Hello,

We are a toy brand with a range of small vehicles and robot weapons, and we need a lead item for it: a robot toy that a child changes by hand into an open-wheel racing car and back. It has no motor and no battery. We plan 100,000 a year. A contract factory will build it from your drawings, so any fit that matters must be one its staff can check with simple gauges.

As a car it should be no more than 300 mm long, 160 mm wide and 120 mm high, weigh under 450 g, roll freely and clear the floor by 5 mm. The robot's face should look ahead as the driver's. A child leaning on it with 50 N must not fold it up.

As a robot it should stand at least 250 mm tall. Nothing may be left over: whatever comes off the car must serve as the robot's weapon.

It must work with what we already sell. Each hand takes our weapons' 5 mm round pegs. Each forearm carries one small vehicle of 50 g by its 13 mm wide tab. Pegs and tabs should let go at 5 to 20 N. The robot must hold its pose with a vehicle on each arm, and must stay up on a 5 degree slope with one vehicle on one arm, whichever way that arm points.

It is for children from six, indoors, and it will fall off tables. It must pass EN 71 and ASTM F963, and nothing that isn't meant to come off may do so under a 90 N pull.

We can pay 15 euros ex factory, with the tooling spread over two years' output. Materials, processes and suppliers are up to you.

Kind regards

# The design

**Sitting, not lying**

The robot's length has to become the car's length, with its face looking ahead. A 250 mm robot lying flat, with a wing ahead of its feet, would fit into 300 mm, but its face would look at the ceiling. Crouching, with the shins folded under the thighs, turns the face the right way. But then only 92 mm of leg, from waist to knee, lies ahead of the waist, and the rest of the car would be bodywork that the robot has to shed.

So it sits, legs straight forward. From the waist to the face it stands on is 194.7 mm, and from the waist to the crown 88.6 mm, so it stands 283 mm tall. Seated, the car is 264 mm long from front wing to tail. Waist, hips, knees and ankles all lie at axle height, 19 mm, so the straight legs are the chassis. The front wheels turn in the feet. The rear wheels sit on two side members, hinged on upright pins at the tail, which swing out by 120 degrees before the waist unfolds.

The side members also answer the 50 N hand. Pressing at the hips, it bends the car there with 50 × 37 × 113 / 150 = 1.4 N m. Knees and ankles have stops against that sag, but the hips must turn both ways, and I expect their two clicks to give only about 0.7 N m together. So each side member plugs a tab into its thigh, 24 mm ahead of the hip, and locks it. A snap hook beside the tab keeps the rear wheel straight. The waist, 8 mm behind the rear axle, is pushed open with 50 × 113 / 150 × 8 = 0.3 N m, against a click of about 0.35.

**Which joints must click**

The cheapest joint is a 2.5 mm headed steel pin, knurled under its head to stay in one link and tight in the other link's eye. The fit is all the brake there is. I hold the shank to 2.5 ±0.015 and the eye to 2.46 +0.015/-0.05, so the pin is 0.01 to 0.105 mm tight. Both can be gauged at the factory. At the loose end I expect only about 0.05 N m.

That is too little for the waist. Bent level, it holds some 200 g of upper body at 40 mm and two vehicles at 85 mm: 0.08 + 0.08 = 0.16 N m. Waist and hips therefore get acetal face ratchets, 16 mm across, with twelve teeth. The spring, of 1.2 mm wire, has a rate of 79,000 × 1.2⁴ / (8 × 10.8³ × 3) = 5.4 N/mm. Pressed from 16 to 10.5 mm it gives 30 N, and 34 N on the crests. With teeth at 6 mm mean radius and flanks of 43 degrees, that makes 34 × 6 × 0.94 = 0.19 N m before friction; greased, I expect about 0.35. Plate, spring and a screwed cap sit on the wheel's own stem, so the spring's force stays inside the unit and the factory lays it in as one piece. Both hip wheels are one shaft, so spreading the legs bends the shaft instead of pulling on the pelvis.

Shoulders, and the knee and ankle of a lifted leg, carry less. A vehicle on the forearm lies 46 mm from the shoulder, which is 0.02 N m plus the arm's own weight. Here an acetal leaf, 1.2 mm thick on an 18.6 mm span, drops its ridge into notches every 30 degrees. Bent by about half a millimetre on a crest, it presses with some 16 N at 7 mm radius, or 0.1 N m before friction.

Elbows, shoulder armour, heels, steering column and side members get the plain tight pin. A clicking joint at each would add pieces that the price doesn't allow. The arm's swing and the swivels of forearm, wrist, neck and steering yoke each squeeze a bought O-ring.

For the 90 N pull, the shoulder wheel runs behind a thrust rib in the chest, which two webs tie to the side wall.

**Standing on toes**

The robot stands on the front faces of its feet, which are 33 mm deep. I put its mass centre 161 mm up and 34 mm behind the toes' edge, so on its feet alone it would fall backward. A fixed heel that is long enough would reach 22 mm below the road in car form. So a flat heel folds under each sole and opens by 45 degrees, and the floor presses it against its stop. The base is then about 66 mm deep.

The heels must hold the robot sideways too. On a base no wider than the feet, 26 mm to each side, it would tip at about 3.3 degrees with a vehicle on an arm held straight out. Wider feet have no room beside the wheels, and ahead of them they would run into the front wing. So each heel fans out to 42 mm at its tip, which folds flat below that wing, ahead of the wheel, and meets the floor up to 44 mm from the robot's middle. With the vehicle at shoulder height the mass centre is about 170 mm up, and 3.3 degrees puts it 26 - 170 × 0.058 = 16 mm to that side. The edge from toes to tip now passes it 35 mm out, at a slant of 16 degrees. That leaves (35 - 16) × 0.96 = 18 mm, or about 6 degrees. Two slanting ribs in each heel carry the load from the tip's corners to the hinge.

**What comes off**

The car's nose, with front wing and steering yoke, has to leave before the legs can bend, so it becomes the weapon. Four pegs locate it in the shins and two snap hooks hold it down. A grip under its floor hangs between the shins and ends in a 5 mm peg for the fist, 6 mm above the road. The yoke folds down, and the grip is long enough to keep it off the forearm's guard. In each fist the bore is slit into three jaws, whose ribs close to a 4.85 mm circle and pinch a 5 mm peg. The forearm guards have rails with ribs 12.95 mm apart for the 13 mm tab. Those rails hardly spring, so the ribs must be finished on the mould against a real tab.

**Making it**

At 100,000 a year the shells are injection moulded in ABS, for toughness in falls, and coloured in the melt, so that the price isn't spent on paint. Walls are 1.6 mm with about 1 degree of draft. Most limbs split through their axes: the halves pull straight, and shafts and tongues are laid in and trapped by the screws. Ratchets, click wheels, tongues, leaves and the neck post are moulded in acetal. Pins and axles are cold headed and nickel plated. One 24 mm axle serves four wheels, two knees and two ankles; one 2.6 × 8 tapping screw is used 38 times. Guards, heels, toes and shin frames fit both sides from one mould each.

There are no cables. Wheels, ratchet units, feet and arms are built first. The legs close round the hip shaft, and the pelvis round hips and waist. Pelvis, arms and collar are laid into the chest, and the back shell closes it. Tail, side members and armour follow, and the nose snaps on last. Screws open the shells again, except the head's, which its cemented trim ties shut; pressed pins and cemented trim are not meant for service.

**Against the email**

- Car size: met, at 264 × 145 × 108 mm of 300 × 160 × 120.
- Floor clearance of 5 mm: met, at 5.8 mm under the heel's hinge, or 5.7 once the front axle's play is taken up.
- Face ahead, no motor or battery, nothing left over: met.
- Standing height of 250 mm: met, at 283 mm.
- Mass: I budgeted 350 g; the links add up to about 395 g. That meets 450 g, to be confirmed on the scales.
- Free rolling: to be tested; 3.0 mm axles run in bores of 3.2 to 3.4 mm.
- 50 N on the car: to be tested, once the loads on tabs and waist are worked out.
- Pegs and tabs, 5 to 20 N: to be tested; I expect about 10 N for a peg. For the tab I need its limits from you; if they outrun the 0.05 mm pinch, the ribs must be sprung.
- Holding a pose with vehicles: to be tested. An elbow at the loose end of its band is at its limit with vehicle and nose both held out level, so the eye's upper limit must come down.
- 5 degree slope with one vehicle: not shown yet. With that arm down, forward or up I expect it to tip at 5.2 degrees or more, and with the arm straight out sideways at about 6. To be confirmed on a real slope, because the heels' tips give a little under load. Before that, the sum needs weighed masses, and the arm backward and at a slant; under 5 degrees, the heels must grow.
- Falls, EN 71, ASTM F963 and the 90 N pull: to be tested. I expect the shoulder's thrust rib to give about 0.4 mm.
- Simple gauges: met for the hinge fits, which are tighter than a moulding's usual scatter. That is the price of having no brake beside the pin. The moulder must prove that he can hold them, or the eyes be reamed. Fists, rails and pressed wheels have no limits yet, and need them.
- 15 euros: not costed. Plain pins, shared pieces, coloured plastic and straight pulls serve it, but pieces, assembly and moulds, spread over 200,000 toys, have still to be priced.

One more point is open: the side members' hooks let go at about 12 N, so a hard sideways knock can open them and free the hips. Their barbs need a steeper back.

design.py (build123d, millimetres) builds the pieces and their assembly, and ends with product, the parts list, where each made piece names the folder of its shop programs. Its other words: bodies: what moves as one, the first standing still; rolls: how it runs on the floor; order: each copy with the way it comes from, and how far; show: about six seconds of the product at work; along: threaded on before the wire is fixed; yearly: how many are made in a year; spec: the ratings, loads, sizes and flows of such a product; drives: what moves each axis; tolerances: datums, sizes and fits that matter, by piece. Part 1 of 4:

FILE: design.py
"""A robot toy that sits down, legs forward, to become an open-wheel racing car. All axes are worked by hand.

Shells are drawn in the car's frame: x toward the driver's left, the nose toward -y, the rear axle at y = 0, the floor at z = 0.
Pieces that are used in several places stand about their own axis. A shell has a form (its plain outside; with a wall, the
room inside), a skin (the form with its relief: what the cavity of its mould shapes) and a make_ function, which hollows it.
"""

import math
from functools import cache

from build123d import *


# Mouldings
WALL = 1.6
DRAFT = 1.0
RIB_DRAFT = 0.6
GAP = 0.2  # between faces that move past each other
LINE_W, LINE_DEPTH = 0.6, 0.35  # panel lines
PANEL = 0.6  # height of a raised panel
DIMPLE_D = 1.3  # mock rivets
PEG_D = 3.0
SLIP = 0.08  # play of a peg that locates, or is cemented
KNURL = 0.04  # interference of an axle under its knurl
LEAD = 0.4  # lead-in chamfer of pegs, spigots, pins and holes
CRUSH = 0.04  # by so much a small rib stands into the piece that it locates

# Tapping screw 2.6 x 8 and its bosses
SCREW_D, SCREW_L, SCREW_HEAD_D, SCREW_HEAD_H = 2.6, 8.0, 4.9, 2.16
PILOT_D, BOSS_D, CLEAR_D, WELL_D, TUBE_D = 2.1, 5.5, 2.8, 5.4, 8.2
SPIGOT_D, SPIGOT_H = 4.6, 1.0
SEAT = SPIGOT_H + WALL  # from the seam to the screw's head
WASHER_D, WASHER_T = 8.0, 0.7  # the same screw with a washer head holds the neck and the yoke
STUD_D = 5.6  # the end of a shaft that turns under that washer

# Headed axle of the wheels; it is also the pin of knees and ankles
AXLE_D, AXLE_L, AXLE_HEAD_D, AXLE_HEAD_H, AXLE_BORE = 3.0, 24.0, 5.0, 0.9, 3.2

# Headed hinge pins. The knurl under the head anchors each in the outer link; the inner link's eye is tight on the smooth shank, and brakes
PIN_D, PIN_L, TAIL_PIN_L = 2.5, 13.5, 42.5
PIN_HEAD_D, PIN_HEAD_H, PIN_KNURL_L = 4.0, 0.8, 1.5
PIN_HOLE = PIN_D - KNURL
PIN_BAND, EYE_BAND = (-0.015, 0.015), (-0.05, 0.015)  # limits of the plated shank and of the eye that brakes: both are gauged, so that no hinge is loose

# O-rings of 60 Shore A, squeezed between two faces: the brakes of the swivels
CORD, RING_ROOM = 1.5, 1.2
LARGE_RING, SMALL_RING = 8.0, 6.0
THRUST = 0.05  # play that a ring takes up
STUD_PLAY = 0.1  # of neck and yoke: the screw's washer seats on the stud's end, so far clear of the wall that turns; the ring takes that up
STUD_ROOM, STUD_L = RING_ROOM - STUD_PLAY, WALL + STUD_PLAY  # the ring's room, and the stud's length beyond it

GRIP_D = 5.0  # the fists take the usual 5 mm peg of toy weapons
GRIP_PINCH, RAIL_PINCH = 0.15, 0.05  # the ribs of the fists' sprung jaws and of the stiff rails stand so much closer than what they grip

# Axes
AXLE_Z = 19.0  # wheels, waist, hips, knees and ankles all lie at this height
WHEELBASE = 150.0
WHEEL_X = 49.0
SEAM_Y = 8.0  # seam of torso and head; neck, shoulders and waist lie in it
LEG_X = 19.0
HIP_Y, KNEE_Y, ANKLE_Y = -37.0, -84.0, -136.0
ARM_X, ARM_Z = 50.5, 59.0
SWING_Y, ELBOW_Y = 6.0, -16.0
WRIST_X = 47.0
WING_PIN = (25.3, 50.0)  # y, z
SIDE_PIN = (34.5, 42.0)  # x, y
COLUMN_PIN = (-85.0, 48.5)  # y, z
COLUMN_TILT = 10.0
COLUMN_L = 23.0  # from its pivot to the middle of the yoke
CLICK = 30  # degrees from one click to the next

# ---------------------------------------------------------------- sketches and features

TOP, FRONT, SIDE = "z", "y", "x"  # a sketch is drawn in (x, y), (x, z) or (y, z)


def point(view, u, v, height):
    return Vector({TOP: (u, v, height), FRONT: (u, height, v), SIDE: (height, u, v)}[view])


def rect(u0, u1, v0, v1):
    return [(u0, v0), (u1, v0), (u1, v1), (u0, v1)]


def flip(outline):
    return [(-u, *rest) for u, *rest in outline]


def both(half):
    """A symmetric outline from its right half."""
    return list(half) + [p for p in flip(half[::-1]) if p[0]]


def pair(*outlines):
    """Each outline and its mirror image."""
    return [side for outline in outlines for side in (outline, flip(outline))]


def shift(outline, du, dv):
    return [(u + du, v + dv, *rest) for u, v, *rest in outline]


def heading(a, b):
    length = math.dist(a[:2], b[:2])
    return (b[0] - a[0]) / length, (b[1] - a[1]) / length


def corners(outline):
    return zip(outline[-1:] + outline[:-1], outline, outline[1:] + outline[:1])


def inset(outline, by):
    """The outline moved inward. A third number at a corner is its radius."""
    turn = math.copysign(1, sum(b[0] * c[1] - b[1] * c[0] for _, b, c in corners(outline)))
    moved = []
    for a, b, c in corners(outline):
        p, q = heading(a, b), heading(b, c)
        reach = turn * by / (1 + p[0] * q[0] + p[1] * q[1])
        convex = math.copysign(1, turn * (p[0] * q[1] - p[1] * q[0]))
        moved.append((b[0] - reach * (p[1] + q[1]), b[1] + reach * (p[0] + q[0]), *(max(r - convex * by, 0.2) for r in b[2:])))
    return moved


def line(path, width=LINE_W):
    """The outline of a strip along a path."""
    ways = [heading(a, b) for a, b in zip(path, path[1:])]
    left, right = [], []
    for (u, v), p, q in zip(path, ways[:1] + ways, ways + ways[-1:]):
        reach = width / 2 / (1 + p[0] * q[0] + p[1] * q[1])
        left.append((u - reach * (p[1] + q[1]), v + reach * (p[0] + q[0])))
        right.append((u + reach * (p[1] + q[1]), v - reach * (p[0] + q[0])))
    return left + right[::-1]


def sketch(view, outline, height, slope=0.0):
    """The outline as a wire at that height, which rises by slope along v."""
    at = lambda u, v: point(view, u, v, height + slope * v)
    turns = []
    for a, b, c in corners(outline):
        if len(b) == 2:
            turns.append([at(*b)])
            continue
        p, q = heading(b, a), heading(b, c)
        half = math.acos(p[0] * q[0] + p[1] * q[1]) / 2
        leg, sag = b[2] / math.tan(half), b[2] / math.sin(half) - b[2]
        middle = heading((0, 0), (p[0] + q[0], p[1] + q[1]))
        turns.append([at(b[0] + k * way[0], b[1] + k * way[1]) for k, way in ((leg, p), (sag, middle), (leg, q))])
    edges = []
    for here, after in zip(turns, turns[1:] + turns[:1]):
        if len(here) == 3:
            edges.append(Edge.make_three_point_arc(*here))
        if (after[0] - here[-1]).length > 1e-6:
            edges.append(Edge.make_line(here[-1], after[0]))
    return Wire(edges)


def stack(view, outline, levels, wall=0.0, slope=0.0):
    """A loft of the outline through levels (height, inset). With a wall: the room inside it."""
    section = [(h, -by) for h, by in levels] + [(levels[-1][0], -99), (levels[0][0], -99)]
    while wall:
        moved = inset(section, wall)
        lost = [k for k in range(len(section) - 3) if sum(p * q for p, q in zip(heading(*section[k:k + 2]), heading(*moved[k:k + 2]))) < 0]
        if not lost:
            section = moved
            break
        k = lost[0]  # a bevel that is smaller than the wall has no face inside
        a, b, p, q = section[k], section[k + 1], heading(section[k - 1], section[k]), heading(section[k + 1], section[k + 2])
        run = ((b[0] - a[0]) * q[1] - (b[1] - a[1]) * q[0]) / (p[0] * q[1] - p[1] * q[0])
        section[k:k + 2] = [(a[0] + run * p[0], a[1] + run * p[1])]
    return Solid.make_loft([sketch(view, inset(outline, -by), h, slope) for h, by in section[:-2]], ruled=True)


def rise(start, end, draft, bevel):
    """Levels from start to end: a drafted wall, then a bevel (one size, or its height and its width)."""
    high, wide = bevel if isinstance(bevel, tuple) else (bevel, bevel)
    lean = (abs(end - start) - high) * math.tan(math.radians(draft))
    return [(end - math.copysign(high, end - start), lean)] + [(end, lean + wide)] * bool(high)


def pad(view, outline, start, end, draft=DRAFT, bevel=0.0, wall=0.0, slope=0.0):
    """The outline extruded from start to end, narrowing by the draft. With a wall: the room inside, open at start."""
    past = (wall + 1) * (wall > 0)
    base = (start - math.copysign(past, end - start), -past * math.tan(math.radians(draft)))
    return stack(view, outline, [base] + rise(start, end, draft, bevel), wall, slope)


def slab(view, outline, start, end, seam=None, bevel=0.0, wall=0.0):
    """The outline extruded both ways. With a seam it is widest there, and drafted toward both ends."""
    middle, draft = ((start + end) / 2, 0) if seam is None else (seam, DRAFT)
    return stack(view, outline, rise(middle, start, draft, bevel)[::-1] + [(middle, 0)] * bool(draft) + rise(middle, end, draft, bevel), wall)


def pads(view, outlines, start, end, draft=0.0, bevel=0.0):
    return [pad(view, outline, start, end, draft, bevel) for outline in outlines]


def ribs(view, outlines, tip, root):
    """Ribs that thicken from their tips toward the wall."""
    return pads(view, outlines, tip, root, -RIB_DRAFT)


def rod(view, centre, d, start, end, draft=0.0):
    """A round pad, d across at start."""
    base = Plane(point(view, *centre, start), z_dir=point(view, 0, 0, end - start))
    length = abs(end - start)
    if draft:
        return Solid.make_cone(d / 2, d / 2 - length * math.tan(math.radians(draft)), length, base)
    return Solid.make_cylinder(d / 2, length, base)


def rods(view, centres, d, start, end, draft=0.0):
    return [rod(view, centre, d, start, end, draft) for centre in centres]


def rings(view, centres, d, start, end, width=LINE_W):
    return [rod(view, centre, d, start, end) - rod(view, centre, d - 2 * width, start, end) for centre in centres]


def turned(section, axis=Axis.Z):
    """A section of (radius, height), revolved about z or y."""
    return Solid.revolve(Face(sketch(FRONT if axis == Axis.Z else TOP, section, 0)), 360, axis)


def spindle(view, centre, steps):
    """A round body through steps (height, diameter)."""
    section = [(0, steps[0][0]), *((d / 2, height) for height, d in steps), (0, steps[-1][0])]
    return Plane(point(view, *centre, 0), z_dir=point(view, 0, 0, 1)) * turned(section)


def pegs(view, centres, d, root, tip):
    """Round pegs with chamfered tips."""
    return [spindle(view, centre, [(root, d), (toward(tip, root, LEAD), d), (tip, d - 2 * LEAD)]) for centre in centres]


def pin_hole(view, centre, mouth, end, d=PIN_HOLE, headed=False):
    """A cross hole with a lead-in at its mouth; if headed, the pin's head is sunk before it. It runs on outward, as the mould's core pin does."""
    outside, wide = toward(mouth, end, -60), d + 1.5 * LEAD
    before = [(outside, PIN_HEAD_D + GAP), (mouth, PIN_HEAD_D + GAP)] if headed else [(outside, wide)]
    return spindle(view, centre, before + [(mouth, wide), (toward(mouth, end, 0.75 * LEAD), d), (end, d)])


def listed(tools):
    return [solid for tool in tools for one in (tool if isinstance(tool, list) else [tool]) for solid in one.solids()]


def join(*tools):
    add(listed(tools))


def cut(*tools):
    add(listed(tools), mode=Mode.SUBTRACT)


def trim(tool):
    add(tool, mode=Mode.INTERSECT)


def facet(a, b, c, wall=0.0, keep=Keep.BOTTOM):
    """Cuts off what lies above the plane through three points."""
    normal = (Vector(b) - Vector(a)).cross(Vector(c) - Vector(a)).normalized()
    split(bisect_by=Plane(a, z_dir=normal * math.copysign(1, normal.Z)).offset(-wall if keep == Keep.BOTTOM else wall), keep=keep)


def halve(form, view, seam, way):
    """Adds the half of a form that lies that way from its seam."""
    add(form)
    split(bisect_by=Plane(point(view, 0, 0, seam), z_dir=point(view, 0, 0, way)))


def emboss(form, tools, height=PANEL):
    """Raises the form's surface within the tools."""
    join(*[form(-height) & tool for tool in tools])


def engrave(form, tools, depth=LINE_DEPTH):
    """Sinks the form's surface within the tools."""
    cut(*[tool - form(depth) for tool in tools])


def hollow(room, *kept):
    """Cuts the room out, and leaves ribs and bosses standing in it."""
    cut(room.cut(*listed(kept)) if kept else room)


def toward(seam, far, distance):
    return seam + math.copysign(1, far - seam) * distance


def bosses(view, spots, seam, far):
    """Screw bosses, with their pilot holes cored down to the wall."""
    return [rod(view, spot, BOSS_D, seam, far, -RIB_DRAFT) - rod(view, spot, PILOT_D, seam, far, RIB_DRAFT) for spot in spots]


def spigots(view, spots, seam, far):
    """The bosses' ends, which locate the other half."""
    tip = toward(seam, far, -SPIGOT_H)
    return [peg - rod(view, spot, PILOT_D, seam, tip, -5) for spot, peg in zip(spots, pegs(view, spots, SPIGOT_D, seam, tip))]


def wells(view, spots, seam, far):
    """Counterbores for the screws' heads."""
    return rods(view, spots, WELL_D, toward(seam, far, SEAT), far, -RIB_DRAFT)


def tubes(view, spots, seam, far):
    return rods(view, spots, TUBE_D, seam, far, -RIB_DRAFT)


def screw_holes(view, spots, seam, far):
    """Seats for the spigots, and clearance for the screws."""
    return rods(view, spots, SPIGOT_D + 0.1, toward(seam, far, -1), toward(seam, far, SPIGOT_H + 0.1)) + rods(view, spots, CLEAR_D, seam, toward(seam, far, SEAT + 0.5))


def mirrored(left):
    with BuildPart() as right:
        mirror(left, about=Plane.YZ)
    return right.part


# ---------------------------------------------------------------- pins, screws, ratchets and detents

# Keyed shaft of the ratchets and the neck: z = 0 is the face of the wall that traps its square neck
KEY_AF, KEY_WALL, KEY_FLANGE_D, KEY_FLANGE_H, KEY_BORE = 6.2, 2.8, 9.6, 1.6, 3.0
KEY_L, KEY_RIB = KEY_WALL + GAP, 5.5  # the rib that thickens that wall, half its width
HIP_AF, HIP_COLLAR_D, HIP_RIB = 7.6, 11.5, 7.0  # the same for the hips, whose one shaft runs through the pelvis
JOURNAL_D = 9.0
LINK_GAP = 0.3  # between the walls of two links on one shaft

# Face ratchet of waist and hips: it clicks round both ways, at about 0.35 N m. Teeth, ears and the spring's ends get silicone grease. Plate and
# spring sit on the wheel's stem under a screwed cap, so the spring's 30 N stay within the unit; the cap's rim is the link's second bearing
RATCHET_D, RATCHET_BACK, RATCHET_FACE = 16.0, 2.1, 4.1
TOOTH_H, TOOTH_ROOT, TOOTH_TIP, TOOTH_FROM = 0.8, 2.1, 0.4, 4.3
PLATE_BACK = 7.0
EAR_W, EAR_REACH = 4.0, 10.0
HOUSING_W = 22.0  # thighs and the waist end of the pelvis
CAP_D, CAP_T, CAP_END = 13.0, 3.0, LINK_GAP + HOUSING_W - WALL - GAP
CAP_FACE, STEM_END = CAP_END - CAP_T, CAP_END - 2.2 - SEAT
SPRING_D, SPRING_WIRE, SPRING_COILS, SPRING_FREE = 12.0, 1.2, 3, 16.0
SPRING_L = CAP_FACE - PLATE_BACK

# Leaf detent of shoulders, knees and ankles: it clicks at about 0.2 N m, with silicone grease in its notches
CLICK_R, CLICK_W, NOTCH_DEPTH = 7.0, 7.0, 0.35
LEAF_L, LEAF_W, LEAF_T, LEAF_SPAN = 20.0, 10.0, 1.2, 18.6
LEAF_AT, LEAF_PRELOAD = 7.5, 0.35  # from the axis to the leaf's face
RIDGE_H, RIDGE_L = LEAF_AT - CLICK_R + NOTCH_DEPTH + LEAF_PRELOAD, 6.0
TONGUE_H, TONGUE_NECK, TONGUE_L = 9.0, 6.4, 17.0
TONGUE_WALL = CLICK_R + GAP  # from the axis to the wall that traps the tongue
SHOULDER_CLICK, SHOULDER_SHAFT_L = 12.5, 25.0


def pin_section(d, length, head_d, head_h):
    """The head bears on z = 0, and the chamfered tip points down."""
    shank, head = d / 2, head_d / 2
    return [(0, -length), (shank - LEAD, -length), (shank, 0.5 - length), (shank, 0), (head, 0), (head, head_h - 0.3), (head - 0.5, head_h), (0, head_h)]


AXLE_SECTION = pin_section(AXLE_D, AXLE_L, AXLE_HEAD_D, AXLE_HEAD_H)
HINGE_PIN_SECTION, TAIL_PIN_SECTION = (pin_section(PIN_D, length, PIN_HEAD_D, PIN_HEAD_H) for length in (PIN_L, TAIL_PIN_L))


def headed_pin(section):
    with BuildPart() as pin:
        with BuildSketch(Plane.XZ):
            Polygon(*section, align=None)
        revolve(axis=Axis.Z)
    return pin.part


def make_axle():
    return headed_pin(AXLE_SECTION)


def make_hinge_pin():
    return headed_pin(HINGE_PIN_SECTION)


def make_tail_pin():
    return headed_pin(TAIL_PIN_SECTION)


def friction_ring(bore):  # its round cord is drawn unsqueezed, with eight sides
    with BuildPart() as ring:
        with BuildSketch(Plane.XZ):
            with Locations(((bore + CORD) / 2, 0)):
                RegularPolygon(CORD / 2, 8, major_radius=False, rotation=22.5)
        revolve(axis=Axis.Z)
    return ring.part


def make_large_ring():
    return friction_ring(LARGE_RING)


def make_small_ring():
    return friction_ring(SMALL_RING)


def make_screw():
    with BuildPart() as screw:
        with BuildSketch(Plane.XZ):
            Polygon((0, -SCREW_L), (0.25, -SCREW_L), (SCREW_D / 2, 0.8 * SCREW_D - SCREW_L), (SCREW_D / 2, 0), (SCREW_HEAD_D / 2, 0),
                    (SCREW_HEAD_D / 2, 1.25), (1.65, SCREW_HEAD_H), (0, SCREW_HEAD_H), align=None)
        revolve(axis=Axis.Z)
        with BuildSketch(Plane.XY.offset(SCREW_HEAD_H)):  # cross recess
            Rectangle(2.6, 0.6)
            Rectangle(0.6, 2.6)
        extrude(amount=-1.1, mode=Mode.SUBTRACT)
    return screw.part


def make_washer_screw():
    with BuildPart() as screw:
        add(make_screw())
        with BuildSketch():
            Circle(WASHER_D / 2)
        extrude(amount=WASHER_T)
    return screw.part


def make_spring():
    with BuildPart() as spring:
        with BuildSketch():
            Circle(SPRING_D / 2)
            Circle(SPRING_D / 2 - SPRING_WIRE, mode=Mode.SUBTRACT)
        extrude(amount=SPRING_L)
    return spring.part


def keyed_shaft(length):
    """End flange, square neck and journal."""
    with BuildPart() as shaft:
        with BuildSketch(Plane.XY.offset(-KEY_L)):
            Circle(KEY_FLANGE_D / 2)
        extrude(amount=-KEY_FLANGE_H)
        chamfer(shaft.edges().sort_by(Axis.Z)[0], 0.4)
        with BuildSketch(Plane.XY.offset(-KEY_L)):
            Rectangle(KEY_AF, KEY_AF)
        extrude(amount=KEY_L + 0.05)
        with BuildSketch(Plane.XY.offset(0.05)):
            Circle(JOURNAL_D / 2)
        extrude(amount=length - 0.05)
    return shaft.part


def key_notch(view, centre, start, end, closing, af=KEY_AF):
    """The square hole for a keyed shaft's neck. The two shells close along u or v (0 or 1) and clamp the neck that way; at their seam it has a lead-in."""
    half = af / 2
    side = [(half + 0.05, -half), (half + 0.05, -2 * LEAD), (half + LEAD, 0), (half + 0.05, 2 * LEAD), (half + 0.05, half)]
    outline = side + flip(side[::-1])
    return pad(view, shift(outline if closing else [(v, u) for u, v in outline], *centre), start, end, 0)


def face_teeth(reach):
    """The ring of V teeth on the ratchet's face."""
    section = [(-TOOTH_ROOT / 2, RATCHET_FACE), (TOOTH_ROOT / 2, RATCHET_FACE), (TOOTH_TIP / 2, RATCHET_FACE + TOOTH_H), (-TOOTH_TIP / 2, RATCHET_FACE + TOOTH_H)]
    return [pad(SIDE, section, *reach, 0).rotate(Axis.Z, angle) for angle in range(0, 360, CLICK)]


@cache
def toothed_stem():
    """Toothed disc, and the stem that carries plate, spring and cap."""
    with BuildPart() as stem:
        with BuildSketch(Plane.XY.offset(RATCHET_BACK)):
            Circle(RATCHET_D / 2)
        extrude(amount=RATCHET_FACE - RATCHET_BACK)
        join(face_teeth((TOOTH_FROM, RATCHET_D / 2 - 0.3)))
        join(spindle(TOP, (0, 0), [(RATCHET_FACE, JOURNAL_D), (STEM_END - LEAD, JOURNAL_D - 0.25), (STEM_END, JOURNAL_D - 0.25 - 2 * LEAD)]))
        join(pegs(TOP, [(0, 0)], SPIGOT_D, STEM_END, STEM_END + SPIGOT_H))
    return stem.part


def make_ratchet_wheel():
    with BuildPart() as wheel:
        add(keyed_shaft(RATCHET_BACK))
        add(toothed_stem())
        cut(rod(TOP, (0, 0), PILOT_D, STEM_END + SPIGOT_H, PLATE_BACK), rod(TOP, (0, 0), KEY_BORE, PLATE_BACK, -KEY_L - KEY_FLANGE_H, -RIB_DRAFT))
    return wheel.part


def hip_core():
    """The window through the middle of the hip shaft, where its two pilot holes end."""
    reach = HIP_FACE - KEY_L - KEY_FLANGE_H - 0.5
    return [pad(SIDE, rect(-PILOT_D / 2 - 0.1, PILOT_D / 2 + 0.1, -reach, reach), 0, way * HIP_AF, -RIB_DRAFT) for way in (1, -1)]


def make_hip_shaft():
    """Both hips' ratchet wheels in one: spreading the legs bends this shaft, and doesn't pull on the pelvis. z = 0 is its middle."""
    with BuildPart() as shaft:
        with BuildSketch():
            Rectangle(HIP_AF, HIP_AF)
        extrude(amount=HIP_FACE + 0.05)
        with BuildSketch(Plane.XY.offset(HIP_FACE - KEY_L)):
            Circle(HIP_COLLAR_D / 2)
        extrude(amount=-KEY_FLANGE_H)
        with BuildSketch(Plane.XY.offset(HIP_FACE + 0.05)):
            Circle(JOURNAL_D / 2)
        extrude(amount=RATCHET_BACK - 0.05)
        with Locations((0, 0, HIP_FACE)):
            add(toothed_stem())
        cut(rod(TOP, (0, 0), PILOT_D, HIP_FACE + STEM_END + SPIGOT_H, 0, RIB_DRAFT))
        mirror(about=Plane.XY)
        cut(hip_core())
    return shaft.part


def make_ratchet_plate():
    with BuildPart() as plate:
        with BuildSketch(Plane.XY.offset(RATCHET_FACE)):
            Circle(RATCHET_D / 2)
            Rectangle(EAR_W, 2 * EAR_REACH)  # the ears that key it in its housing
            Circle((JOURNAL_D + GAP) / 2, mode=Mode.SUBTRACT)
        extrude(amount=PLATE_BACK - RATCHET_FACE)
        cut(face_teeth((TOOTH_FROM - 0.2, EAR_REACH + 1)))
    return plate.part


def make_spring_cap():
    with BuildPart() as cap:
        join(spindle(TOP, (0, 0), [(STEM_END, JOURNAL_D - 2 * LEAD), (STEM_END + LEAD, JOURNAL_D), (CAP_FACE, JOURNAL_D), (CAP_FACE, CAP_D),
                                   (CAP_END - LEAD, CAP_D), (CAP_END, CAP_D - 2 * LEAD)]))
        cut(wells(TOP, [(0, 0)], STEM_END, CAP_END), screw_holes(TOP, [(0, 0)], STEM_END, CAP_END))
    return cap.part


def ratchet_ribs(face_x, way, y, far):
    """In a half of a ratchet's housing: guides for the plate's ears, and the bearing of the cap. The shaft runs that way from face_x."""
    x = lambda z: face_x + way * z
    guides = [rect(x(RATCHET_FACE + 0.7), x(PLATE_BACK + TOOTH_H + 0.3), y + side * (RATCHET_D / 2 + 0.3), y + side * (EAR_REACH + 0.8)) for side in (1, -1)]
    bearing = pad(TOP, rect(x(CAP_FACE + 1), x(CAP_END + 1), y - CAP_D / 2 - 2, y + CAP_D / 2 + 2), AXLE_Z, far, -RIB_DRAFT)
    return ribs(TOP, guides, toward(AXLE_Z, far, EAR_W / 2 + 0.05), far) + [bearing - rod(SIDE, (y, AXLE_Z), CAP_D + GAP, x(CAP_FACE), x(CAP_END + GAP))]


def ratchet_bore(face_x, way, y):
    return rod(SIDE, (y, AXLE_Z), JOURNAL_D + GAP, face_x, face_x + way * RATCHET_FACE)


def notches(angles):
    """V notches round a click wheel about x; at angle 0 a notch looks toward -y. The leaf's ridge seats on both flanks, clear of the root."""
    root = CLICK_R - NOTCH_DEPTH
    section = [(0.1 - root, 0.1), (-root - 1.5, 1.7), (-root - 1.5, -1.7), (0.1 - root, -0.1)]
    return [pad(SIDE, section, -CLICK_W, CLICK_W, 0).rotate(Axis.X, angle) for angle in angles]


def make_leaf():
    """Its ridge points to +y, and is drawn into the notch that it presses."""
    with BuildPart() as leaf:
        with BuildSketch(Plane.XZ.offset(LEAF_AT)):
            RectangleRounded(LEAF_L, LEAF_W, 0.5)
        extrude(amount=LEAF_T)
        with BuildSketch(Plane.YZ):
            Polygon((-LEAF_AT, -RIDGE_H - 0.2), (RIDGE_H - LEAF_AT, -0.2), (RIDGE_H - LEAF_AT, 0.2), (-LEAF_AT, RIDGE_H + 0.2), align=None)
        extrude(amount=RIDGE_L / 2, both=True)
    return leaf.part


def make_tongue():
    """Notched head about x; the shank, toward +y, has a waist that the thigh or foot traps."""
    waist = (TONGUE_WALL - 0.1, TONGUE_WALL + WALL + 0.2)
    half = [(3, TONGUE_H / 2), (waist[0], TONGUE_H / 2), (waist[0], TONGUE_NECK / 2), (waist[1], TONGUE_NECK / 2), (waist[1], TONGUE_H / 2), (TONGUE_L, TONGUE_H / 2)]
    with BuildPart() as tongue:
        with BuildSketch(Plane.YZ):
            Circle(CLICK_R)
        extrude(amount=CLICK_W / 2, both=True, taper=DRAFT)
        cut(notches(range(-90, 91, CLICK)))
        join(slab(SIDE, half + [(y, -z) for y, z in half[::-1]], -CLICK_W / 2, CLICK_W / 2, seam=0))
        for way in (1, -1):  # cored from both sides
            cut(rings(SIDE, [(0, 0)], 9.6, way * 1.2, way * CLICK_W, 1.7), pad(SIDE, rect(6.2, TONGUE_L - WALL, -1.5, 1.5), way * 1.2, way * CLICK_W, -DRAFT))
        cut(rod(SIDE, (0, 0), AXLE_BORE, -CLICK_W, CLICK_W))
    return tongue.part


def tongue_rib(y, way, far):
    """The rib that holds the end of a tongue's shank, which runs that way from the pin at y."""
    rib = pad(TOP, rect(LEG_X - 6, LEG_X + 6, y + way * (TONGUE_L - 2.5), y + way * (TONGUE_L - 1)), AXLE_Z, far, -RIB_DRAFT)
    return rib - tongue_slot(y + way * (TONGUE_L - 4), y + way * TONGUE_L, TONGUE_H)


def tongue_slot(y0, y1, height):
    """The two shells clamp the shank in it."""
    half = CLICK_W / 2 + 0.1
    return slab(TOP, rect(LEG_X - half, LEG_X + half, y0, y1), AXLE_Z - height / 2, AXLE_Z + height / 2, seam=AXLE_Z)


def make_shoulder_wheel():
    """Its notches click past the leaf all round, so that it never carries more than a click."""
    back = SHOULDER_CLICK - CLICK_W / 2
    with BuildPart() as wheel:
        add(keyed_shaft(back))
        with BuildSketch(Plane.XY.offset(back)):
            Circle(CLICK_R)
        extrude(amount=CLICK_W, taper=RIB_DRAFT)
        cut([Pos(0, 0, SHOULDER_CLICK) * Rot(0, 90, 0) * notch for notch in notches(range(0, 360, CLICK))])
        join(rod(TOP, (0, 0), JOURNAL_D, back + CLICK_W, SHOULDER_SHAFT_L, RIB_DRAFT))
        cut(rod(TOP, (0, 0), 6.6, SHOULDER_SHAFT_L, 1.6, RIB_DRAFT), rod(TOP, (0, 0), KEY_BORE, -5, 3))
    return wheel.part


# ---------------------------------------------------------------- wheels

WHEEL_R, WHEEL_W = AXLE_Z, 20.0
WHEEL_SEAM = -6.0  # along its axis, outward from its middle
RIM_R, RIM_FLOOR = 11.3, 5.5
SHOULDER_R = 4.0
HUB_D, SPOKES = 6.4, 5
LIP_R, LIP_H = WHEEL_R - WALL, 2.5
HUB_SEAT, HUB_FLOOR = 2.5, 3.0  # length of the guide in the hub, and the floor that the axle is pressed against
SPOKE = [(2, -0.8), (5.5, -0.8), (10.9, -3.3), (11.2, -2.1), (6.8, 0), (11.2, 2.1), (10.9, 3.3), (5.5, 0.8), (2, 0.8)]


@cache
def wheel_skin():
    face = WHEEL_W / 2
    with BuildPart() as wheel:
        join(turned([(0, WHEEL_SEAM), (WHEEL_R, WHEEL_SEAM), (WHEEL_R - 0.3, face, SHOULDER_R), (RIM_R + 0.4, face), (RIM_R, face - 1), (RIM_R - 0.6, face - 1.2),
                     (RIM_R - 0.8, RIM_FLOOR), (0, RIM_FLOOR)]))
        join([pad(TOP, SPOKE, RIM_FLOOR, RIM_FLOOR + 1.5, 5).rotate(Axis.Z, 360 * k / SPOKES) for k in range(SPOKES)])
        join(rod(TOP, (0, 0), HUB_D, RIM_FLOOR, RIM_FLOOR + 2.2, 10))
        cut(rod(TOP, (0, 0), 3, RIM_FLOOR, face, -RIB_DRAFT))
    return wheel.part


def make_wheel():
    face, floor = WHEEL_W / 2, RIM_FLOOR - WALL
    mouth, grip = (AXLE_D + 0.1) / 2, (AXLE_D - KNURL) / 2  # the bore guides the axle, then grips its knurl
    with BuildPart() as wheel:
        add(wheel_skin())
        cut(turned([(0, WHEEL_SEAM), (LIP_R, WHEEL_SEAM), (LIP_R, WHEEL_SEAM + LIP_H + 0.3), (LIP_R - 0.3, face - 3.1), (LIP_R - 1.8, face - WALL), (RIM_R + 1.2, face - WALL),
                    (RIM_R + 0.8, floor), (0, floor)]))
        join(rod(TOP, (0, 0), HUB_D, -face, floor, -RIB_DRAFT))
        cut(turned([(0, -face), (mouth + 0.3, -face), (mouth, 0.5 - face), (mouth, HUB_SEAT + 0.5 - face), (grip, HUB_FLOOR - 4), (grip, HUB_FLOOR), (0, HUB_FLOOR)]))
    return wheel.part


@cache
def wheel_back_skin():
    face = -WHEEL_W / 2
    with BuildPart() as back:
        join(turned([(0, WHEEL_SEAM), (WHEEL_R, WHEEL_SEAM), (WHEEL_R - 0.1, face, SHOULDER_R - 0.3), (RIM_R + 0.4, face), (RIM_R - 0.4, face + 1), (0, face + 1)]))
    return back.part


def make_wheel_back():
    face, lip = -WHEEL_W / 2, LIP_R - SLIP / 2
    with BuildPart() as back:
        add(wheel_back_skin())
        join(turned([(0, WHEEL_SEAM), (lip, WHEEL_SEAM), (lip, WHEEL_SEAM + LIP_H - 0.4), (lip - 0.4, WHEEL_SEAM + LIP_H), (0, WHEEL_SEAM + LIP_H)]))
        cut(turned([(0, 0), (LIP_R - 1.2, 0), (LIP_R - 1.4, face + WALL + 0.8), (LIP_R - 2.2, face + WALL), (RIM_R + 1, face + WALL), (RIM_R + 0.2, face + 1 + WALL), (0, face + 1 + WALL)]))
        cut(rod(TOP, (0, 0), HUB_D + 2 * GAP, face, 0))
    return back.part


# ---------------------------------------------------------------- pelvis and thighs

THIGH_R = 12.0  # of its hip end
THIGH_IN, THIGH_OUT = LEG_X - HOUSING_W / 2, LEG_X + HOUSING_W / 2
THIGH_END = KNEE_Y + TONGUE_WALL
THIGH_SIDE = [(-80, 10), (-80, AXLE_Z + THIGH_R), (HIP_Y + THIGH_R, AXLE_Z + THIGH_R, THIGH_R), (HIP_Y + THIGH_R, AXLE_Z - THIGH_R, THIGH_R), (-58, AXLE_Z - THIGH_R)]
THIGH_SCREWS = [(LEG_X, -52.5), (LEG_X, -62.2)]
HIP_FACE = THIGH_IN - LINK_GAP
WAIST_R = HOUSING_W / 2
WAIST_FACE = WAIST_R + LINK_GAP
BELT_X, BELT_BACK, BELT_TOP = 24.0, -11.0, 36.0
BELT_FRONT = HIP_Y + THIGH_R + GAP  # the thighs stop against it, up and down
PELVIS_PLAN = both([(WAIST_R, 24), (WAIST_R, BELT_BACK), (BELT_X, BELT_BACK), (BELT_X, BELT_FRONT), (HIP_FACE, BELT_FRONT), (HIP_FACE, -50), (4.5, -56)])
PELVIS_SIDE = [(SEAM_Y + WAIST_R, AXLE_Z - WAIST_R, WAIST_R), (SEAM_Y + WAIST_R, AXLE_Z + WAIST_R, WAIST_R), (-11.5, AXLE_Z + WAIST_R), (-14, BELT_TOP), (-42, BELT_TOP),
               (-60, 29), (-60, 12), (-45, AXLE_Z - WAIST_R)]
PELVIS_SCREWS = [(0, -8.5), (16.5, -18), (-16.5, -18), (0, -48)]
TRUNNION_L = 2.6
# Each side member plugs into its thigh with a tab, which locks the hip, and a hook, which keeps the rear wheel straight
LATCH_TAB, LATCH_HOOK_Y, LATCH_T = (-62.1, -59.9), -56.5, 1.4
LATCH_H, LATCH_BARB, LATCH_TIP = 3.5, 0.45, 26.4  # half their height, the hook's barb, and how far in both reach
LATCH_PLAY = 0.05  # at each end of the thigh's window: the tab backs the hook, so that the play of waist and hip can't free its barb
ABOVE, BELOW = 50.0, 0.0  # beyond the shells of the legs


@cache
def thigh_form(wall=0.0):
    with BuildPart() as form:
        join(slab(SIDE, THIGH_SIDE, THIGH_IN - 0.1, THIGH_OUT + 0.1, bevel=2.0, wall=wall))
        trim(slab(TOP, rect(THIGH_IN, THIGH_OUT, THIGH_END, 0), BELOW, ABOVE, seam=AXLE_Z, wall=wall))
    return form.part


@cache
def thigh_top_skin():
    with BuildPart() as top:
        halve(thigh_form(), TOP, AXLE_Z, 1)
        emboss(thigh_form, pads(TOP, [[(11, -57), (20, -57), (22, -60), (22, -73), (11, -73)], rect(23.5, 27, -59.5, -57), rect(23.5, 27, -64, -61.5)], 28, ABOVE))
        engrave(thigh_form, pads(TOP, [rect(12.5, 21, -55, -47), rect(13, 20, -70, -61)], 28, ABOVE), 0.6)
        engrave(thigh_form, rings(TOP, [(24.5, -38)], 4.5, 28, ABOVE) + pads(TOP, [line([(22.5, y), (27.5, y)]) for y in (-43, -45.5, -48)] + [line([(11, -44), (19, -44), (21, -41), (21, -34)])], 28, ABOVE))
    return top.part


@cache
def thigh_bottom_skin():
    with BuildPart() as bottom:
        halve(thigh_form(), TOP, AXLE_Z, -1)
        cut(wells(TOP, THIGH_SCREWS, AXLE_Z, BELOW))
    return bottom.part


def thigh_inside(far, screw_ribs):
    hollow(thigh_form(WALL), screw_ribs, ratchet_ribs(HIP_FACE, 1, HIP_Y, far), tongue_rib(KNEE_Y, 1, far))
    cut(ratchet_bore(HIP_FACE, 1, HIP_Y), tongue_slot(KNEE_Y, THIGH_END + WALL + 1, TONGUE_NECK))
    cut(pad(TOP, rect(THIGH_OUT - 3, THIGH_OUT + 1, LATCH_TAB[0] - LATCH_PLAY, LATCH_HOOK_Y + LATCH_PLAY), AXLE_Z, toward(AXLE_Z, far, LATCH_H + 0.15), RIB_DRAFT))  # window for the side member's latch


@cache
def make_thigh_top_left():
    with BuildPart() as top:
        add(thigh_top_skin())
        thigh_inside(ABOVE, bosses(TOP, THIGH_SCREWS, AXLE_Z, ABOVE))
        join(spigots(TOP, THIGH_SCREWS, AXLE_Z, ABOVE))
    return top.part


@cache
def make_thigh_bottom_left():
    with BuildPart() as bottom:
        add(thigh_bottom_skin())
        thigh_inside(BELOW, tubes(TOP, THIGH_SCREWS, AXLE_Z, BELOW))
        cut(screw_holes(TOP, THIGH_SCREWS, AXLE_Z, BELOW))
    return bottom.part


@cache
def pelvis_form(wall=0.0):
    with BuildPart() as form:
        join(slab(SIDE, PELVIS_SIDE, -BELT_X - 5, BELT_X + 5, wall=wall))
        trim(slab(TOP, PELVIS_PLAN, BELOW, ABOVE, seam=AXLE_Z, wall=wall))
        trim(slab(FRONT, both([(BELT_X + 3, 0), (BELT_X + 3, 29), (BELT_X - 8, 40)]), -70, 30, wall=wall))
        if not wall:  # the trunnion opposite the waist ratchet
            join(rod(SIDE, (SEAM_Y, AXLE_Z), JOURNAL_D, 1 - WAIST_R, -WAIST_R - TRUNNION_L))
    return form.part


@cache
def pelvis_top_skin():
    with BuildPart() as top:
        halve(pelvis_form(), TOP, AXLE_Z, 1)
        emboss(pelvis_form, pads(TOP, [both([(3, -27), (5.5, -31), (5.5, -44), (3, -53)])], 26, ABOVE), 0.9)
        engrave(pelvis_form, pads(TOP, pair([(9, -16), (18, -16), (18, -20), (16, -22.5), (9, -22.5)]) + [rect(-4, 4, -24, -17)], 30, ABOVE), 0.5)
    return top.part


@cache
def pelvis_bottom_skin():
    with BuildPart() as bottom:
        halve(pelvis_form(), TOP, AXLE_Z, -1)
        cut(wells(TOP, PELVIS_SCREWS, AXLE_Z, BELOW))
    return bottom.part


def pelvis_inside(far, screw_ribs):
    key_ribs = ribs(TOP, pair(rect(HIP_FACE - KEY_WALL, HIP_FACE, HIP_Y - HIP_RIB, HIP_Y + HIP_RIB)), AXLE_Z, far)
    web = ribs(TOP, [rect(-WAIST_R, WAIST_R, BELT_BACK - 0.7, BELT_BACK + 0.5)], AXLE_Z, far)  # it ties the belt's corners, and backs the waist's stops
    hollow(pelvis_form(WALL), screw_ribs, key_ribs, web, ratchet_ribs(WAIST_FACE, -1, SEAM_Y, far))
    cut(ratchet_bore(WAIST_FACE, -1, SEAM_Y), key_notch(SIDE, (HIP_Y, AXLE_Z), -HIP_FACE - 1, HIP_FACE + 1, 1, HIP_AF))
    cut(rod(SIDE, (SEAM_Y, AXLE_Z), JOURNAL_D - 2 * WALL, -WAIST_FACE - TRUNNION_L, 3 - WAIST_R))
    ear = rect(WAIST_FACE - RATCHET_FACE + GAP, WAIST_FACE - PLATE_BACK - TOOTH_H - 0.5, SEAM_Y, SEAM_Y + WAIST_R + 1)
    cut(pad(TOP, ear, AXLE_Z, toward(AXLE_Z, far, EAR_W / 2 + 0.05), 0))  # slot for the plate's rear ear


def make_pelvis_top():
    with BuildPart() as top:
        add(pelvis_top_skin())
        pelvis_inside(ABOVE, bosses(TOP, PELVIS_SCREWS, AXLE_Z, ABOVE))
        join(spigots(TOP, PELVIS_SCREWS, AXLE_Z, ABOVE))
    return top.part


def make_pelvis_bottom():
    with BuildPart() as bottom:
        add(pelvis_bottom_skin())
        pelvis_inside(BELOW, tubes(TOP, PELVIS_SCREWS, AXLE_Z, BELOW))
        cut(screw_holes(TOP, PELVIS_SCREWS, AXLE_Z, BELOW))
    return bottom.part


# ---------------------------------------------------------------- shins

# The frame stands about the knee pin, in the middle of the leg.
FRAME_W, FRAME_RIM = 24.0, 8.0
SHIN_L = KNEE_Y - ANKLE_Y
FRAME_ENDS = ((0, -1), (-SHIN_L, 1))  # each pin, and the way from it to its leaf
FRAME_SIDE = [(CLICK_R + 0.25, 14), (-SHIN_L - CLICK_R - 0.25, 14), (-SHIN_L - CLICK_R + 0.12, -CLICK_R, CLICK_R - 0.1), (CLICK_R - 0.12, -CLICK_R, CLICK_R - 0.1)]
FRAME_SCREWS = [(0, -19), (0, -33)]
SHIN_SEAM = AXLE_Z + FRAME_RIM
SHIN_SCREWS = shift(FRAME_SCREWS, LEG_X, KNEE_Y)
SKIRT_Z = 10.0
SHELF_X, SHELF_Z = 16.0, 33.0  # the step that the nose lies in
SHIN_IN, SHIN_OUT = LEG_X - FRAME_W / 2 - 0.3, LEG_X + FRAME_W / 2 + 0.3  # at the skirt's height
SHIN_PLAN = rect(SHIN_IN, SHIN_OUT, ANKLE_Y - CLICK_R - 0.4, KNEE_Y + CLICK_R + 0.4)
SHIN_TOP = 39.0
SHIN_SECTION = [(0, 0), (0, SHELF_Z), (SHELF_X - 0.3, SHELF_Z), (SHELF_X, SHIN_TOP), (26.3, SHIN_TOP), (28.8, 36.5), (29, 30.5), (34, 26), (34, 0)]
POD_X, POD_TOP = 38.2, 43.5
POD_PLAN = [(12, -76.9), (POD_X, -76.9, 3.5), (POD_X, -107.5, 2.5), (12, -118.5)]
POD_SECTION = [(SHELF_X - 1.4, 0), (SHELF_X + 0.4, POD_TOP), (POD_X + 0.1, POD_TOP, 4.5), (POD_X + 0.1, 0)]
POD_POCKET, POCKET_FLOOR = [(13, -93), (24.8, -93), (24.8, -106), (13, -111)], 36.5
GRILLE, GRILLE_PITCH = 8, 2.4  # ribs on the pod's front
DUCT_PLAN = [(23.8, -112), (35.5, -112), (35.5, -122), (23.8, -124.5)]
DUCT_SECTION = [(20, 0), (20, 40.2), (35.6, 40.2, 5), (35.6, 0)]
DUCT_MOUTH = [(26.2, 0), (26.5, 30.5), (29.1, 30.5), (29.2, 38), (33.3, 38, 3), (33.7, 0)]
SILL_PLAN = rect(31.8, POD_X + 0.5, -82, -63.6)
SILL_SIDE = [(-60, 0), (-60, 25.5), (-72, 26.5), (-76, 30), (-86, 30), (-86, 0)]
KNEE_X, KNEE_TOP, KNEE_KINK = 20.0, 50.4, -78.0
KNEE_PLAN = shift(both([(3.6, -70.3), (5.2, KNEE_KINK), (5, -93), (3.2, -95.6)]), KNEE_X, 0)
KNEE_PANEL = shift(both([(2.5, -71.4), (4, KNEE_KINK), (4, -83), (2.6, -84), (2.6, -89.5), (3.8, -91), (2.3, -94.4)]), KNEE_X, 0)
# Two pegs of the nose stand in each shelf and tie the legs; a hook between them holds it down with about 10 N
NOSE_PEGS, NOSE_PEG_L, NOSE_PEG_PLAY = [(10.2, -98), (10.2, -122)], 3.4, 0.25
CATCH_X, CATCH_Y, CATCH_Z = 10.95, -112.0, 25.5  # the edge that the hook's barb snaps under
CATCH_W, CATCH_T, CATCH_BARB = 8.0, 1.1, 0.45


@cache
def frame_form(wall=0.0):
    with BuildPart() as form:
        join(pad(TOP, rect(-FRAME_W / 2, FRAME_W / 2, -SHIN_L - 12, 12), FRAME_RIM, -12, wall=wall))
        trim(slab(SIDE, FRAME_SIDE, -FRAME_W, FRAME_W, wall=wall))
    return form.part


def frame_holes(way):
    """The halves of both pins' holes, from that side."""
    return [pin_hole(SIDE, (y, 0), way * (FRAME_W / 2 - 0.15), 0, AXLE_D - KNURL) for y, _ in FRAME_ENDS]


@cache
def frame_skin():
    with BuildPart() as frame:
        add(frame_form())
        cut(wells(TOP, FRAME_SCREWS, FRAME_RIM, -12))
        for y, way in FRAME_ENDS:  # slot for the tongue
            cut(pad(TOP, rect(-CLICK_W / 2 - 0.35, CLICK_W / 2 + 0.35, y - way * 12, y + way * 5.5), -CLICK_R - 1, FRAME_RIM + 1, RIB_DRAFT))
        side = FRAME_W / 2
        cut(pads(SIDE, [line([(y, FRAME_RIM - 2), (y, -CLICK_R - 1)]) for y in (-28, -30, -42)], side - 0.55, side + 1),
            pads(SIDE, [line([(y, FRAME_RIM - 2), (y, -CLICK_R - 1)]) for y in (-28, -30, -42)], 0.55 - side, -side - 1))
    return frame.part

def make_shin_frame():
    cheek, ledge, side = CLICK_W / 2 + 0.1, LEAF_SPAN / 2, FRAME_W / 2
    with BuildPart() as frame:
        add(frame_skin())
        inner, seats = [], []
        for y, way in FRAME_ENDS:  # cheeks beside the tongue, and ledges before and behind the leaf's ends
            inner += pair(rect(cheek - 1, cheek + 0.1 + WALL, y - way * 9, y + way * 5), rect(ledge, side, y + way * (LEAF_AT - 1.7), y + way * (LEAF_AT - 0.2)),
                          rect(ledge, side, y + way * (LEAF_AT + LEAF_T + 0.15), y + way * (LEAF_AT + LEAF_T + 1.7)))
            seats += pair(rect(ledge - 1.8, side, y + way * (LEAF_AT - 1), y + way * (LEAF_AT + LEAF_T + 1)))  # the leaf's ends stand on them
        hollow(frame_form(WALL), tubes(TOP, FRAME_SCREWS, FRAME_RIM, -12), ribs(TOP, inner, FRAME_RIM, -CLICK_R), ribs(TOP, seats, -LEAF_W / 2, -CLICK_R))
        cut(screw_holes(TOP, FRAME_SCREWS, FRAME_RIM, -12), frame_holes(1), frame_holes(-1))
    return frame.part


@cache
def pod_form(wall=0.0):
    with BuildPart() as form:
        join(pad(TOP, POD_PLAN, SKIRT_Z, ABOVE, wall=wall))
        trim(slab(FRONT, POD_SECTION, -130, -70, wall=wall))
        facet((0, -100, POD_TOP), (40, -100, POD_TOP), (0, -120, POD_TOP - 2), wall)
        facet((0, -80, POD_TOP), (40, -80, POD_TOP), (0, -76, POD_TOP - 3), wall)
        facet((POD_X, -105.7, POD_TOP - 0.5), (12, -116.7, POD_TOP - 1.6), (12, -118.5, POD_TOP - 3.4), wall)
    return form.part


@cache
def knee_form(wall=0.0):
    with BuildPart() as form:
        join(pad(TOP, KNEE_PLAN, SKIRT_Z, KNEE_TOP, RIB_DRAFT, wall=wall))
        facet((0, KNEE_KINK, KNEE_TOP), (40, KNEE_KINK, KNEE_TOP), (0, -95, 45.5), wall)
    return form.part


@cache
def shin_form(wall=0.0):
    with BuildPart() as form:
        join(pad(TOP, SHIN_PLAN, SKIRT_Z, ABOVE, wall=wall) & slab(FRONT, SHIN_SECTION, -150, -70, wall=wall), pod_form(wall))
        join(pad(TOP, DUCT_PLAN, SKIRT_Z, ABOVE, wall=wall) & slab(FRONT, DUCT_SECTION, -130, -100, wall=wall))
        join(pad(TOP, SILL_PLAN, SKIRT_Z, ABOVE, wall=wall) & slab(SIDE, SILL_SIDE, 25, 45, wall=wall))
        cut(pad(TOP, inset(POD_POCKET, -wall), POCKET_FLOOR - wall, ABOVE, -DRAFT))
        join(knee_form(wall))
    return form.part


def catch_slot():
    return pad(TOP, rect(CATCH_X - 2, CATCH_X, CATCH_Y - CATCH_W / 2 - 0.3, CATCH_Y + CATCH_W / 2 + 0.3), CATCH_Z, SHELF_Z + 1, -RIB_DRAFT)


@cache
def shin_cover_skin():
    (x0, y0, _), (x1, y1) = POD_PLAN[2:]
    grille = [(x, y0 + (y1 - y0) * (x - x0) / (x1 - x0)) for x in (35 - GRILLE_PITCH * k for k in range(GRILLE))]
    fins = [(-113, 30), (-113, 41.3), (-124.5, 39.8), (-126, 38.5), (-126, 30)]
    with BuildPart() as cover:
        add(shin_form())
        join(pads(TOP, [rect(x - 0.7, x + 0.7, y - 0.7, y + 1.4) for x, y in grille], SKIRT_Z, 40.2, RIB_DRAFT))
        join(pad(TOP, rect(POD_X - 2, POD_X + 0.7, -104, -81), SKIRT_Z, 21, bevel=0.7))  # rubbing strip
        cut(pads(TOP, [rect(POD_X + 0.15, 40, y - 0.35, y + 0.35) for y in (-70.5, -89.5, -91)], SKIRT_Z + 1.5, 32, -RIB_DRAFT))  # notches in sill and strip
        join([fin & slab(SIDE, fins, 10, 30) for fin in pads(TOP, [rect(x - 0.7, x + 0.7, -126.5, -114.5) for x in (17.5, 22)], 38, 43, DRAFT)])
        emboss(knee_form, pads(TOP, [KNEE_PANEL], 44, 60), 0.7)
        emboss(pod_form, [pad(TOP, rect(27, 40, -81.5, -79.5), 24, ABOVE, RIB_DRAFT)], 0.35)  # rim
        socket = PEG_D + NOSE_PEG_PLAY
        cut([spindle(TOP, spot, [(SHELF_Z, socket + 2 * LEAD), (SHELF_Z - LEAD, socket), (SHELF_Z - NOSE_PEG_L - 0.4, socket)]) for spot in NOSE_PEGS], catch_slot())
    return cover.part


@cache
def make_shin_cover_left():
    skirt = [(-92, 0), (-92, SKIRT_Z), (-101, 16), (-106, 19), (-111.5, 19), (-112, SHIN_SEAM), (-150, SHIN_SEAM), (-150, 0)]
    posts = [rect(LEG_X + side * 7.1, LEG_X + side * 9.1, y + way * (LEAF_AT - 0.7), y + way * (LEAF_AT + LEAF_T + 0.7)) for y, way in ((KNEE_Y, -1), (ANKLE_Y, 1)) for side in (1, -1)]
    catch = rect(CATCH_X - 0.05, CATCH_X + WALL, CATCH_Y - CATCH_W / 2, CATCH_Y + CATCH_W / 2)
    with BuildPart() as cover:
        add(shin_cover_skin())
        cut(pad(TOP, rect(0, SHIN_OUT + 0.35, -150, -60), SKIRT_Z - 1, SHIN_SEAM), slab(SIDE, skirt, 25, 45))  # the frame's room, and the skirt's edge
        cut(pad(TOP, rect(10, 28, THIGH_END - 0.1, -60), SKIRT_Z, 38, 0) - pad(TOP, SHIN_PLAN, SKIRT_Z, ABOVE))  # under the knee guard's overhang
        hollow(shin_form(WALL), bosses(TOP, SHIN_SCREWS, SHIN_SEAM, ABOVE), rods(TOP, NOSE_PEGS, 6.0, SHELF_Z - NOSE_PEG_L - 1.7, ABOVE, -RIB_DRAFT),
               ribs(TOP, [rect(26.5, 40, -117.5, -116.2)], SHIN_SEAM, ABOVE))  # the last closes the duct
        cut(pad(FRONT, DUCT_MOUTH, -119.5, -124.5, 0))
        join(spigots(TOP, SHIN_SCREWS, SHIN_SEAM, ABOVE), pad(TOP, catch, CATCH_Z, SHELF_Z - 1, -RIB_DRAFT) - catch_slot())
        join([post & shin_form(WALL / 2) for post in pads(TOP, posts, ABOVE, AXLE_Z + LEAF_W / 2 - CRUSH, RIB_DRAFT, LEAD)])  # they press the leaves onto their seats
    return cover.part


# ---------------------------------------------------------------- feet

FOOT_BACK, SOLE_Z = ANKLE_Y - TONGUE_WALL, AXLE_Z - CLICK_R
FLOOR_Y = -186.7  # the face that the robot stands on
FOOT_PLAN = [(13, FOOT_BACK), (36.5, FOOT_BACK), (36.5, -175), (26.5, FLOOR_Y), (12.2, FLOOR_Y), (13, -162)]
INSTEP = ((-163, 38.5), (-186.5, 27))  # the slope that the toe stands on
FOOT_SIDE = [(-130, -5), (-130, 41), (-154, 41), INSTEP[0], (-198, 27 - 11.5 * 11.5 / 23.5), (-198, -5)]
FOOT_CROWN = [(8, 3), (15, 0), (26.3, 0), (34.8, 2.2), (39, 8)]
FOOT_SCREWS = [(29.5, -169), (20, -160.5)]
CHEVRON = [(26.8, -2.5), (30.5, 0.3), (34.3, 0.3), (34.3, -1.9), (31.2, -1.9), (26.8, -5.1)]
CHEVRONS = [-156, -160, -164, -168, -172, -176]
TOE_X, TOE_W, TOE_FRONT = 19.3, 6.7, FLOOR_Y
TOE_PLAN = shift(both([(3, -160.5), (TOE_W, -165), (TOE_W, TOE_FRONT)]), TOE_X, 0)
TOE_PEGS = [(TOE_X, -171), (TOE_X, -180)]
AXLE_HEAD_X = WHEEL_X + HUB_FLOOR - AXLE_L
CARRIER_X = WHEEL_X - WHEEL_W / 2 - 0.3  # the end of each axle's bearing

# The heel lies under the sole, and swings out behind the standing robot like a kickstand: the floor presses it open, against its stop.
# It stands about its pin and points to -y
HEEL_X, HEEL_FLOOR, HEEL_TOP, HEEL_OPEN = 26.0, 2.8, 3.1, 45
HEEL_PIN = (-152.0, SOLE_Z - HEEL_TOP - 0.1)  # y, z
HEEL_L = (HEEL_PIN[0] - FLOOR_Y) / math.cos(math.radians(HEEL_OPEN)) - HEEL_TOP * math.tan(math.radians(HEEL_OPEN))  # its tip lands level with the sole
HEEL_TAIL, HEEL_TIP = 6.4, 2.0  # the length of its stop behind the pin, and the thickness of its tip
HEEL_LUG_W, HEEL_LUG_R = 6.0, 3.0
HEEL_W, HEEL_SEAT = 7.0, 6.5  # half its width at the pin, and where the pin's head bears
HEEL_SPREAD = 21.0  # half the width of its tip, which lies below the front wing and ahead of the wheel: it keeps the robot from tipping sideways
HEEL_PLAN = both([(HEEL_W, HEEL_TAIL), (HEEL_W, -8), (HEEL_SPREAD, -36), (HEEL_SPREAD, -HEEL_L, 2.5)])
HEEL_SIDE = [(12, 8), (12, -HEEL_FLOOR), (12 - HEEL_L, -HEEL_FLOOR), (-HEEL_L, HEEL_TOP - HEEL_TIP), (-HEEL_L - 9, HEEL_TOP + 1), (-HEEL_L - 9, 8)]


def instep(y):
    (y0, z0), (y1, z1) = INSTEP
    return z0 + (z1 - z0) * (y - y0) / (y1 - y0)


def toe_pegs(d, depth):
    return [spindle(TOP, (x, y), [(instep(y) + 1.5, d), (instep(y) - depth + LEAD, d - 0.1), (instep(y) - depth, d - 0.1 - 2 * LEAD)]) for x, y in TOE_PEGS]


@cache
def foot_form(wall=0.0):
    with BuildPart() as form:
        join(slab(TOP, FOOT_PLAN, SOLE_Z, ABOVE, seam=AXLE_Z, wall=wall))
        trim(stack(SIDE, FOOT_SIDE, FOOT_CROWN, wall))
        cut(pad(TOP, inset(rect(15.5, 24.5, -149.2, -135), -wall), 32 - wall, ABOVE, -DRAFT))  # pocket over the ankle
        cut(pad(TOP, inset(rect(16, 22.6, -160, -150.8), -wall), 38 - wall, ABOVE, -DRAFT))  # bed of the piston
    return form.part


def axle_boss():
    return rod(SIDE, (-WHEELBASE, AXLE_Z), AXLE_BORE + 2 * WALL, 35.5, CARRIER_X)


@cache
def foot_skin():
    field = pad(TOP, inset(FOOT_PLAN, 1.9), 24, ABOVE, 0)  # of the chevrons
    with BuildPart() as foot:
        halve(foot_form().fuse(axle_boss()), TOP, AXLE_Z, 1)
        emboss(foot_form, [chevron & field for chevron in pads(TOP, [shift(CHEVRON, 0, y) for y in CHEVRONS], 24, ABOVE)]
               + [pad(TOP, [(25.5, -144.5), (34, -144.5), (34, -154), (31, -151), (27, -151)], 24, ABOVE, 0)])
        engrave(foot_form, [pad(TOP, line([(35.2, -155), (35.2, -174.5), (27.3, -183.7)]), 24, ABOVE, 0), rod(TOP, (29.3, -153), DIMPLE_D, 24, ABOVE)])
        join([rod(FRONT, (TOE_X, 38), d, y0, y1) for d, y0, y1 in ((4.6, -150.5, -152.2), (3.8, -152.2, -153), (4.6, -153, -156), (3.2, -156, -160.3))])  # piston
        cut(toe_pegs(PEG_D + SLIP, 4))
    return foot.part


@cache
def sole_skin():
    y, z = HEEL_PIN
    foot = z - HEEL_LUG_R
    eye = [(y - HEEL_LUG_R - 0.1, AXLE_Z), (y - HEEL_LUG_R + 0.05, foot, HEEL_LUG_R - 0.2), (y + HEEL_LUG_R - 0.05, foot, HEEL_LUG_R - 0.2), (y + HEEL_LUG_R + 0.1, AXLE_Z)]
    with BuildPart() as sole:
        halve(foot_form().fuse(axle_boss()), TOP, AXLE_Z, -1)
        join(pad(TOP, rect(HEEL_X - HEEL_LUG_W / 2, HEEL_X + HEEL_LUG_W / 2, y - 5, y + 5), SOLE_Z + 0.5, BELOW) & slab(SIDE, eye, 10, 30))
        cut(wells(TOP, FOOT_SCREWS, AXLE_Z, BELOW))
    return sole.part


def foot_inside(far, *screw_ribs):
    bearing = ribs(TOP, [rect(AXLE_HEAD_X + GAP, AXLE_HEAD_X + GAP + WALL, -WHEELBASE - 4, -WHEELBASE + 8)], AXLE_Z, far)
    hollow(foot_form(WALL), *screw_ribs, bearing, tongue_rib(ANKLE_Y, -1, far))
    cut(rod(SIDE, (-WHEELBASE, AXLE_Z), AXLE_BORE, AXLE_HEAD_X - 1, WHEEL_X), tongue_slot(FOOT_BACK - WALL - 1, ANKLE_Y, TONGUE_NECK))


@cache
def make_foot_left():
    with BuildPart() as foot:
        add(foot_skin())
        foot_inside(ABOVE, bosses(TOP, FOOT_SCREWS, AXLE_Z, ABOVE), [rod(TOP, (x, y), 5.6, instep(y) - 5.3, ABOVE, -RIB_DRAFT) for x, y in TOE_PEGS])
        join(spigots(TOP, FOOT_SCREWS, AXLE_Z, ABOVE))
    return foot.part


def heel_lug_hole():
    return pin_hole(SIDE, HEEL_PIN, HEEL_X - HEEL_LUG_W / 2 + 0.1, HEEL_X + HEEL_LUG_W)


@cache
def make_sole_left():
    with BuildPart() as sole:
        add(sole_skin())
        foot_inside(BELOW, tubes(TOP, FOOT_SCREWS, AXLE_Z, BELOW))
        cut(screw_holes(TOP, FOOT_SCREWS, AXLE_Z, BELOW), heel_lug_hole())
    return sole.part


@cache
def heel_form(wall=0.0):
    return pad(TOP, HEEL_PLAN, HEEL_TOP, -HEEL_FLOOR - 1, wall=wall) & slab(SIDE, HEEL_SIDE, -25, 25, wall=wall)


def heel_hole(way):
    return pin_hole(SIDE, (0, 0), way * HEEL_SEAT, 0, headed=True)


def make_heel():
    """The sloping tails of its fork lie on the sole when it is open."""
    slot, knuckle = HEEL_LUG_W / 2 + 0.1, HEEL_LUG_R + 0.4
    angle, reach = math.radians(HEEL_OPEN), SOLE_Z - HEEL_PIN[1]
    tail = lambda y, by: (y, (by - y * math.sin(angle)) / math.cos(angle))
    bend = HEEL_TOP * math.tan(angle / 2)
    profile = [(-60, -5), (-60, HEEL_TOP), (bend, HEEL_TOP, HEEL_TOP - 0.1), tail(HEEL_TAIL + 0.5, reach), (HEEL_TAIL + 0.5, -5)]
    with BuildPart() as heel:
        add(heel_form())
        hollow(heel_form(WALL), ribs(TOP, [rect(-10, 10, -knuckle - WALL, 10), rect(-0.5, 0.5, -HEEL_L, 0), *pair(line([(2, -4), (15, -HEEL_L)], 1))], HEEL_TOP + 3, -HEEL_FLOOR))
        cut(pad(TOP, rect(-slot, slot, -knuckle, 10), -HEEL_FLOOR, HEEL_TOP, -RIB_DRAFT), heel_hole(1), heel_hole(-1))
        trim(slab(SIDE, profile, -25, 25))
    return heel.part
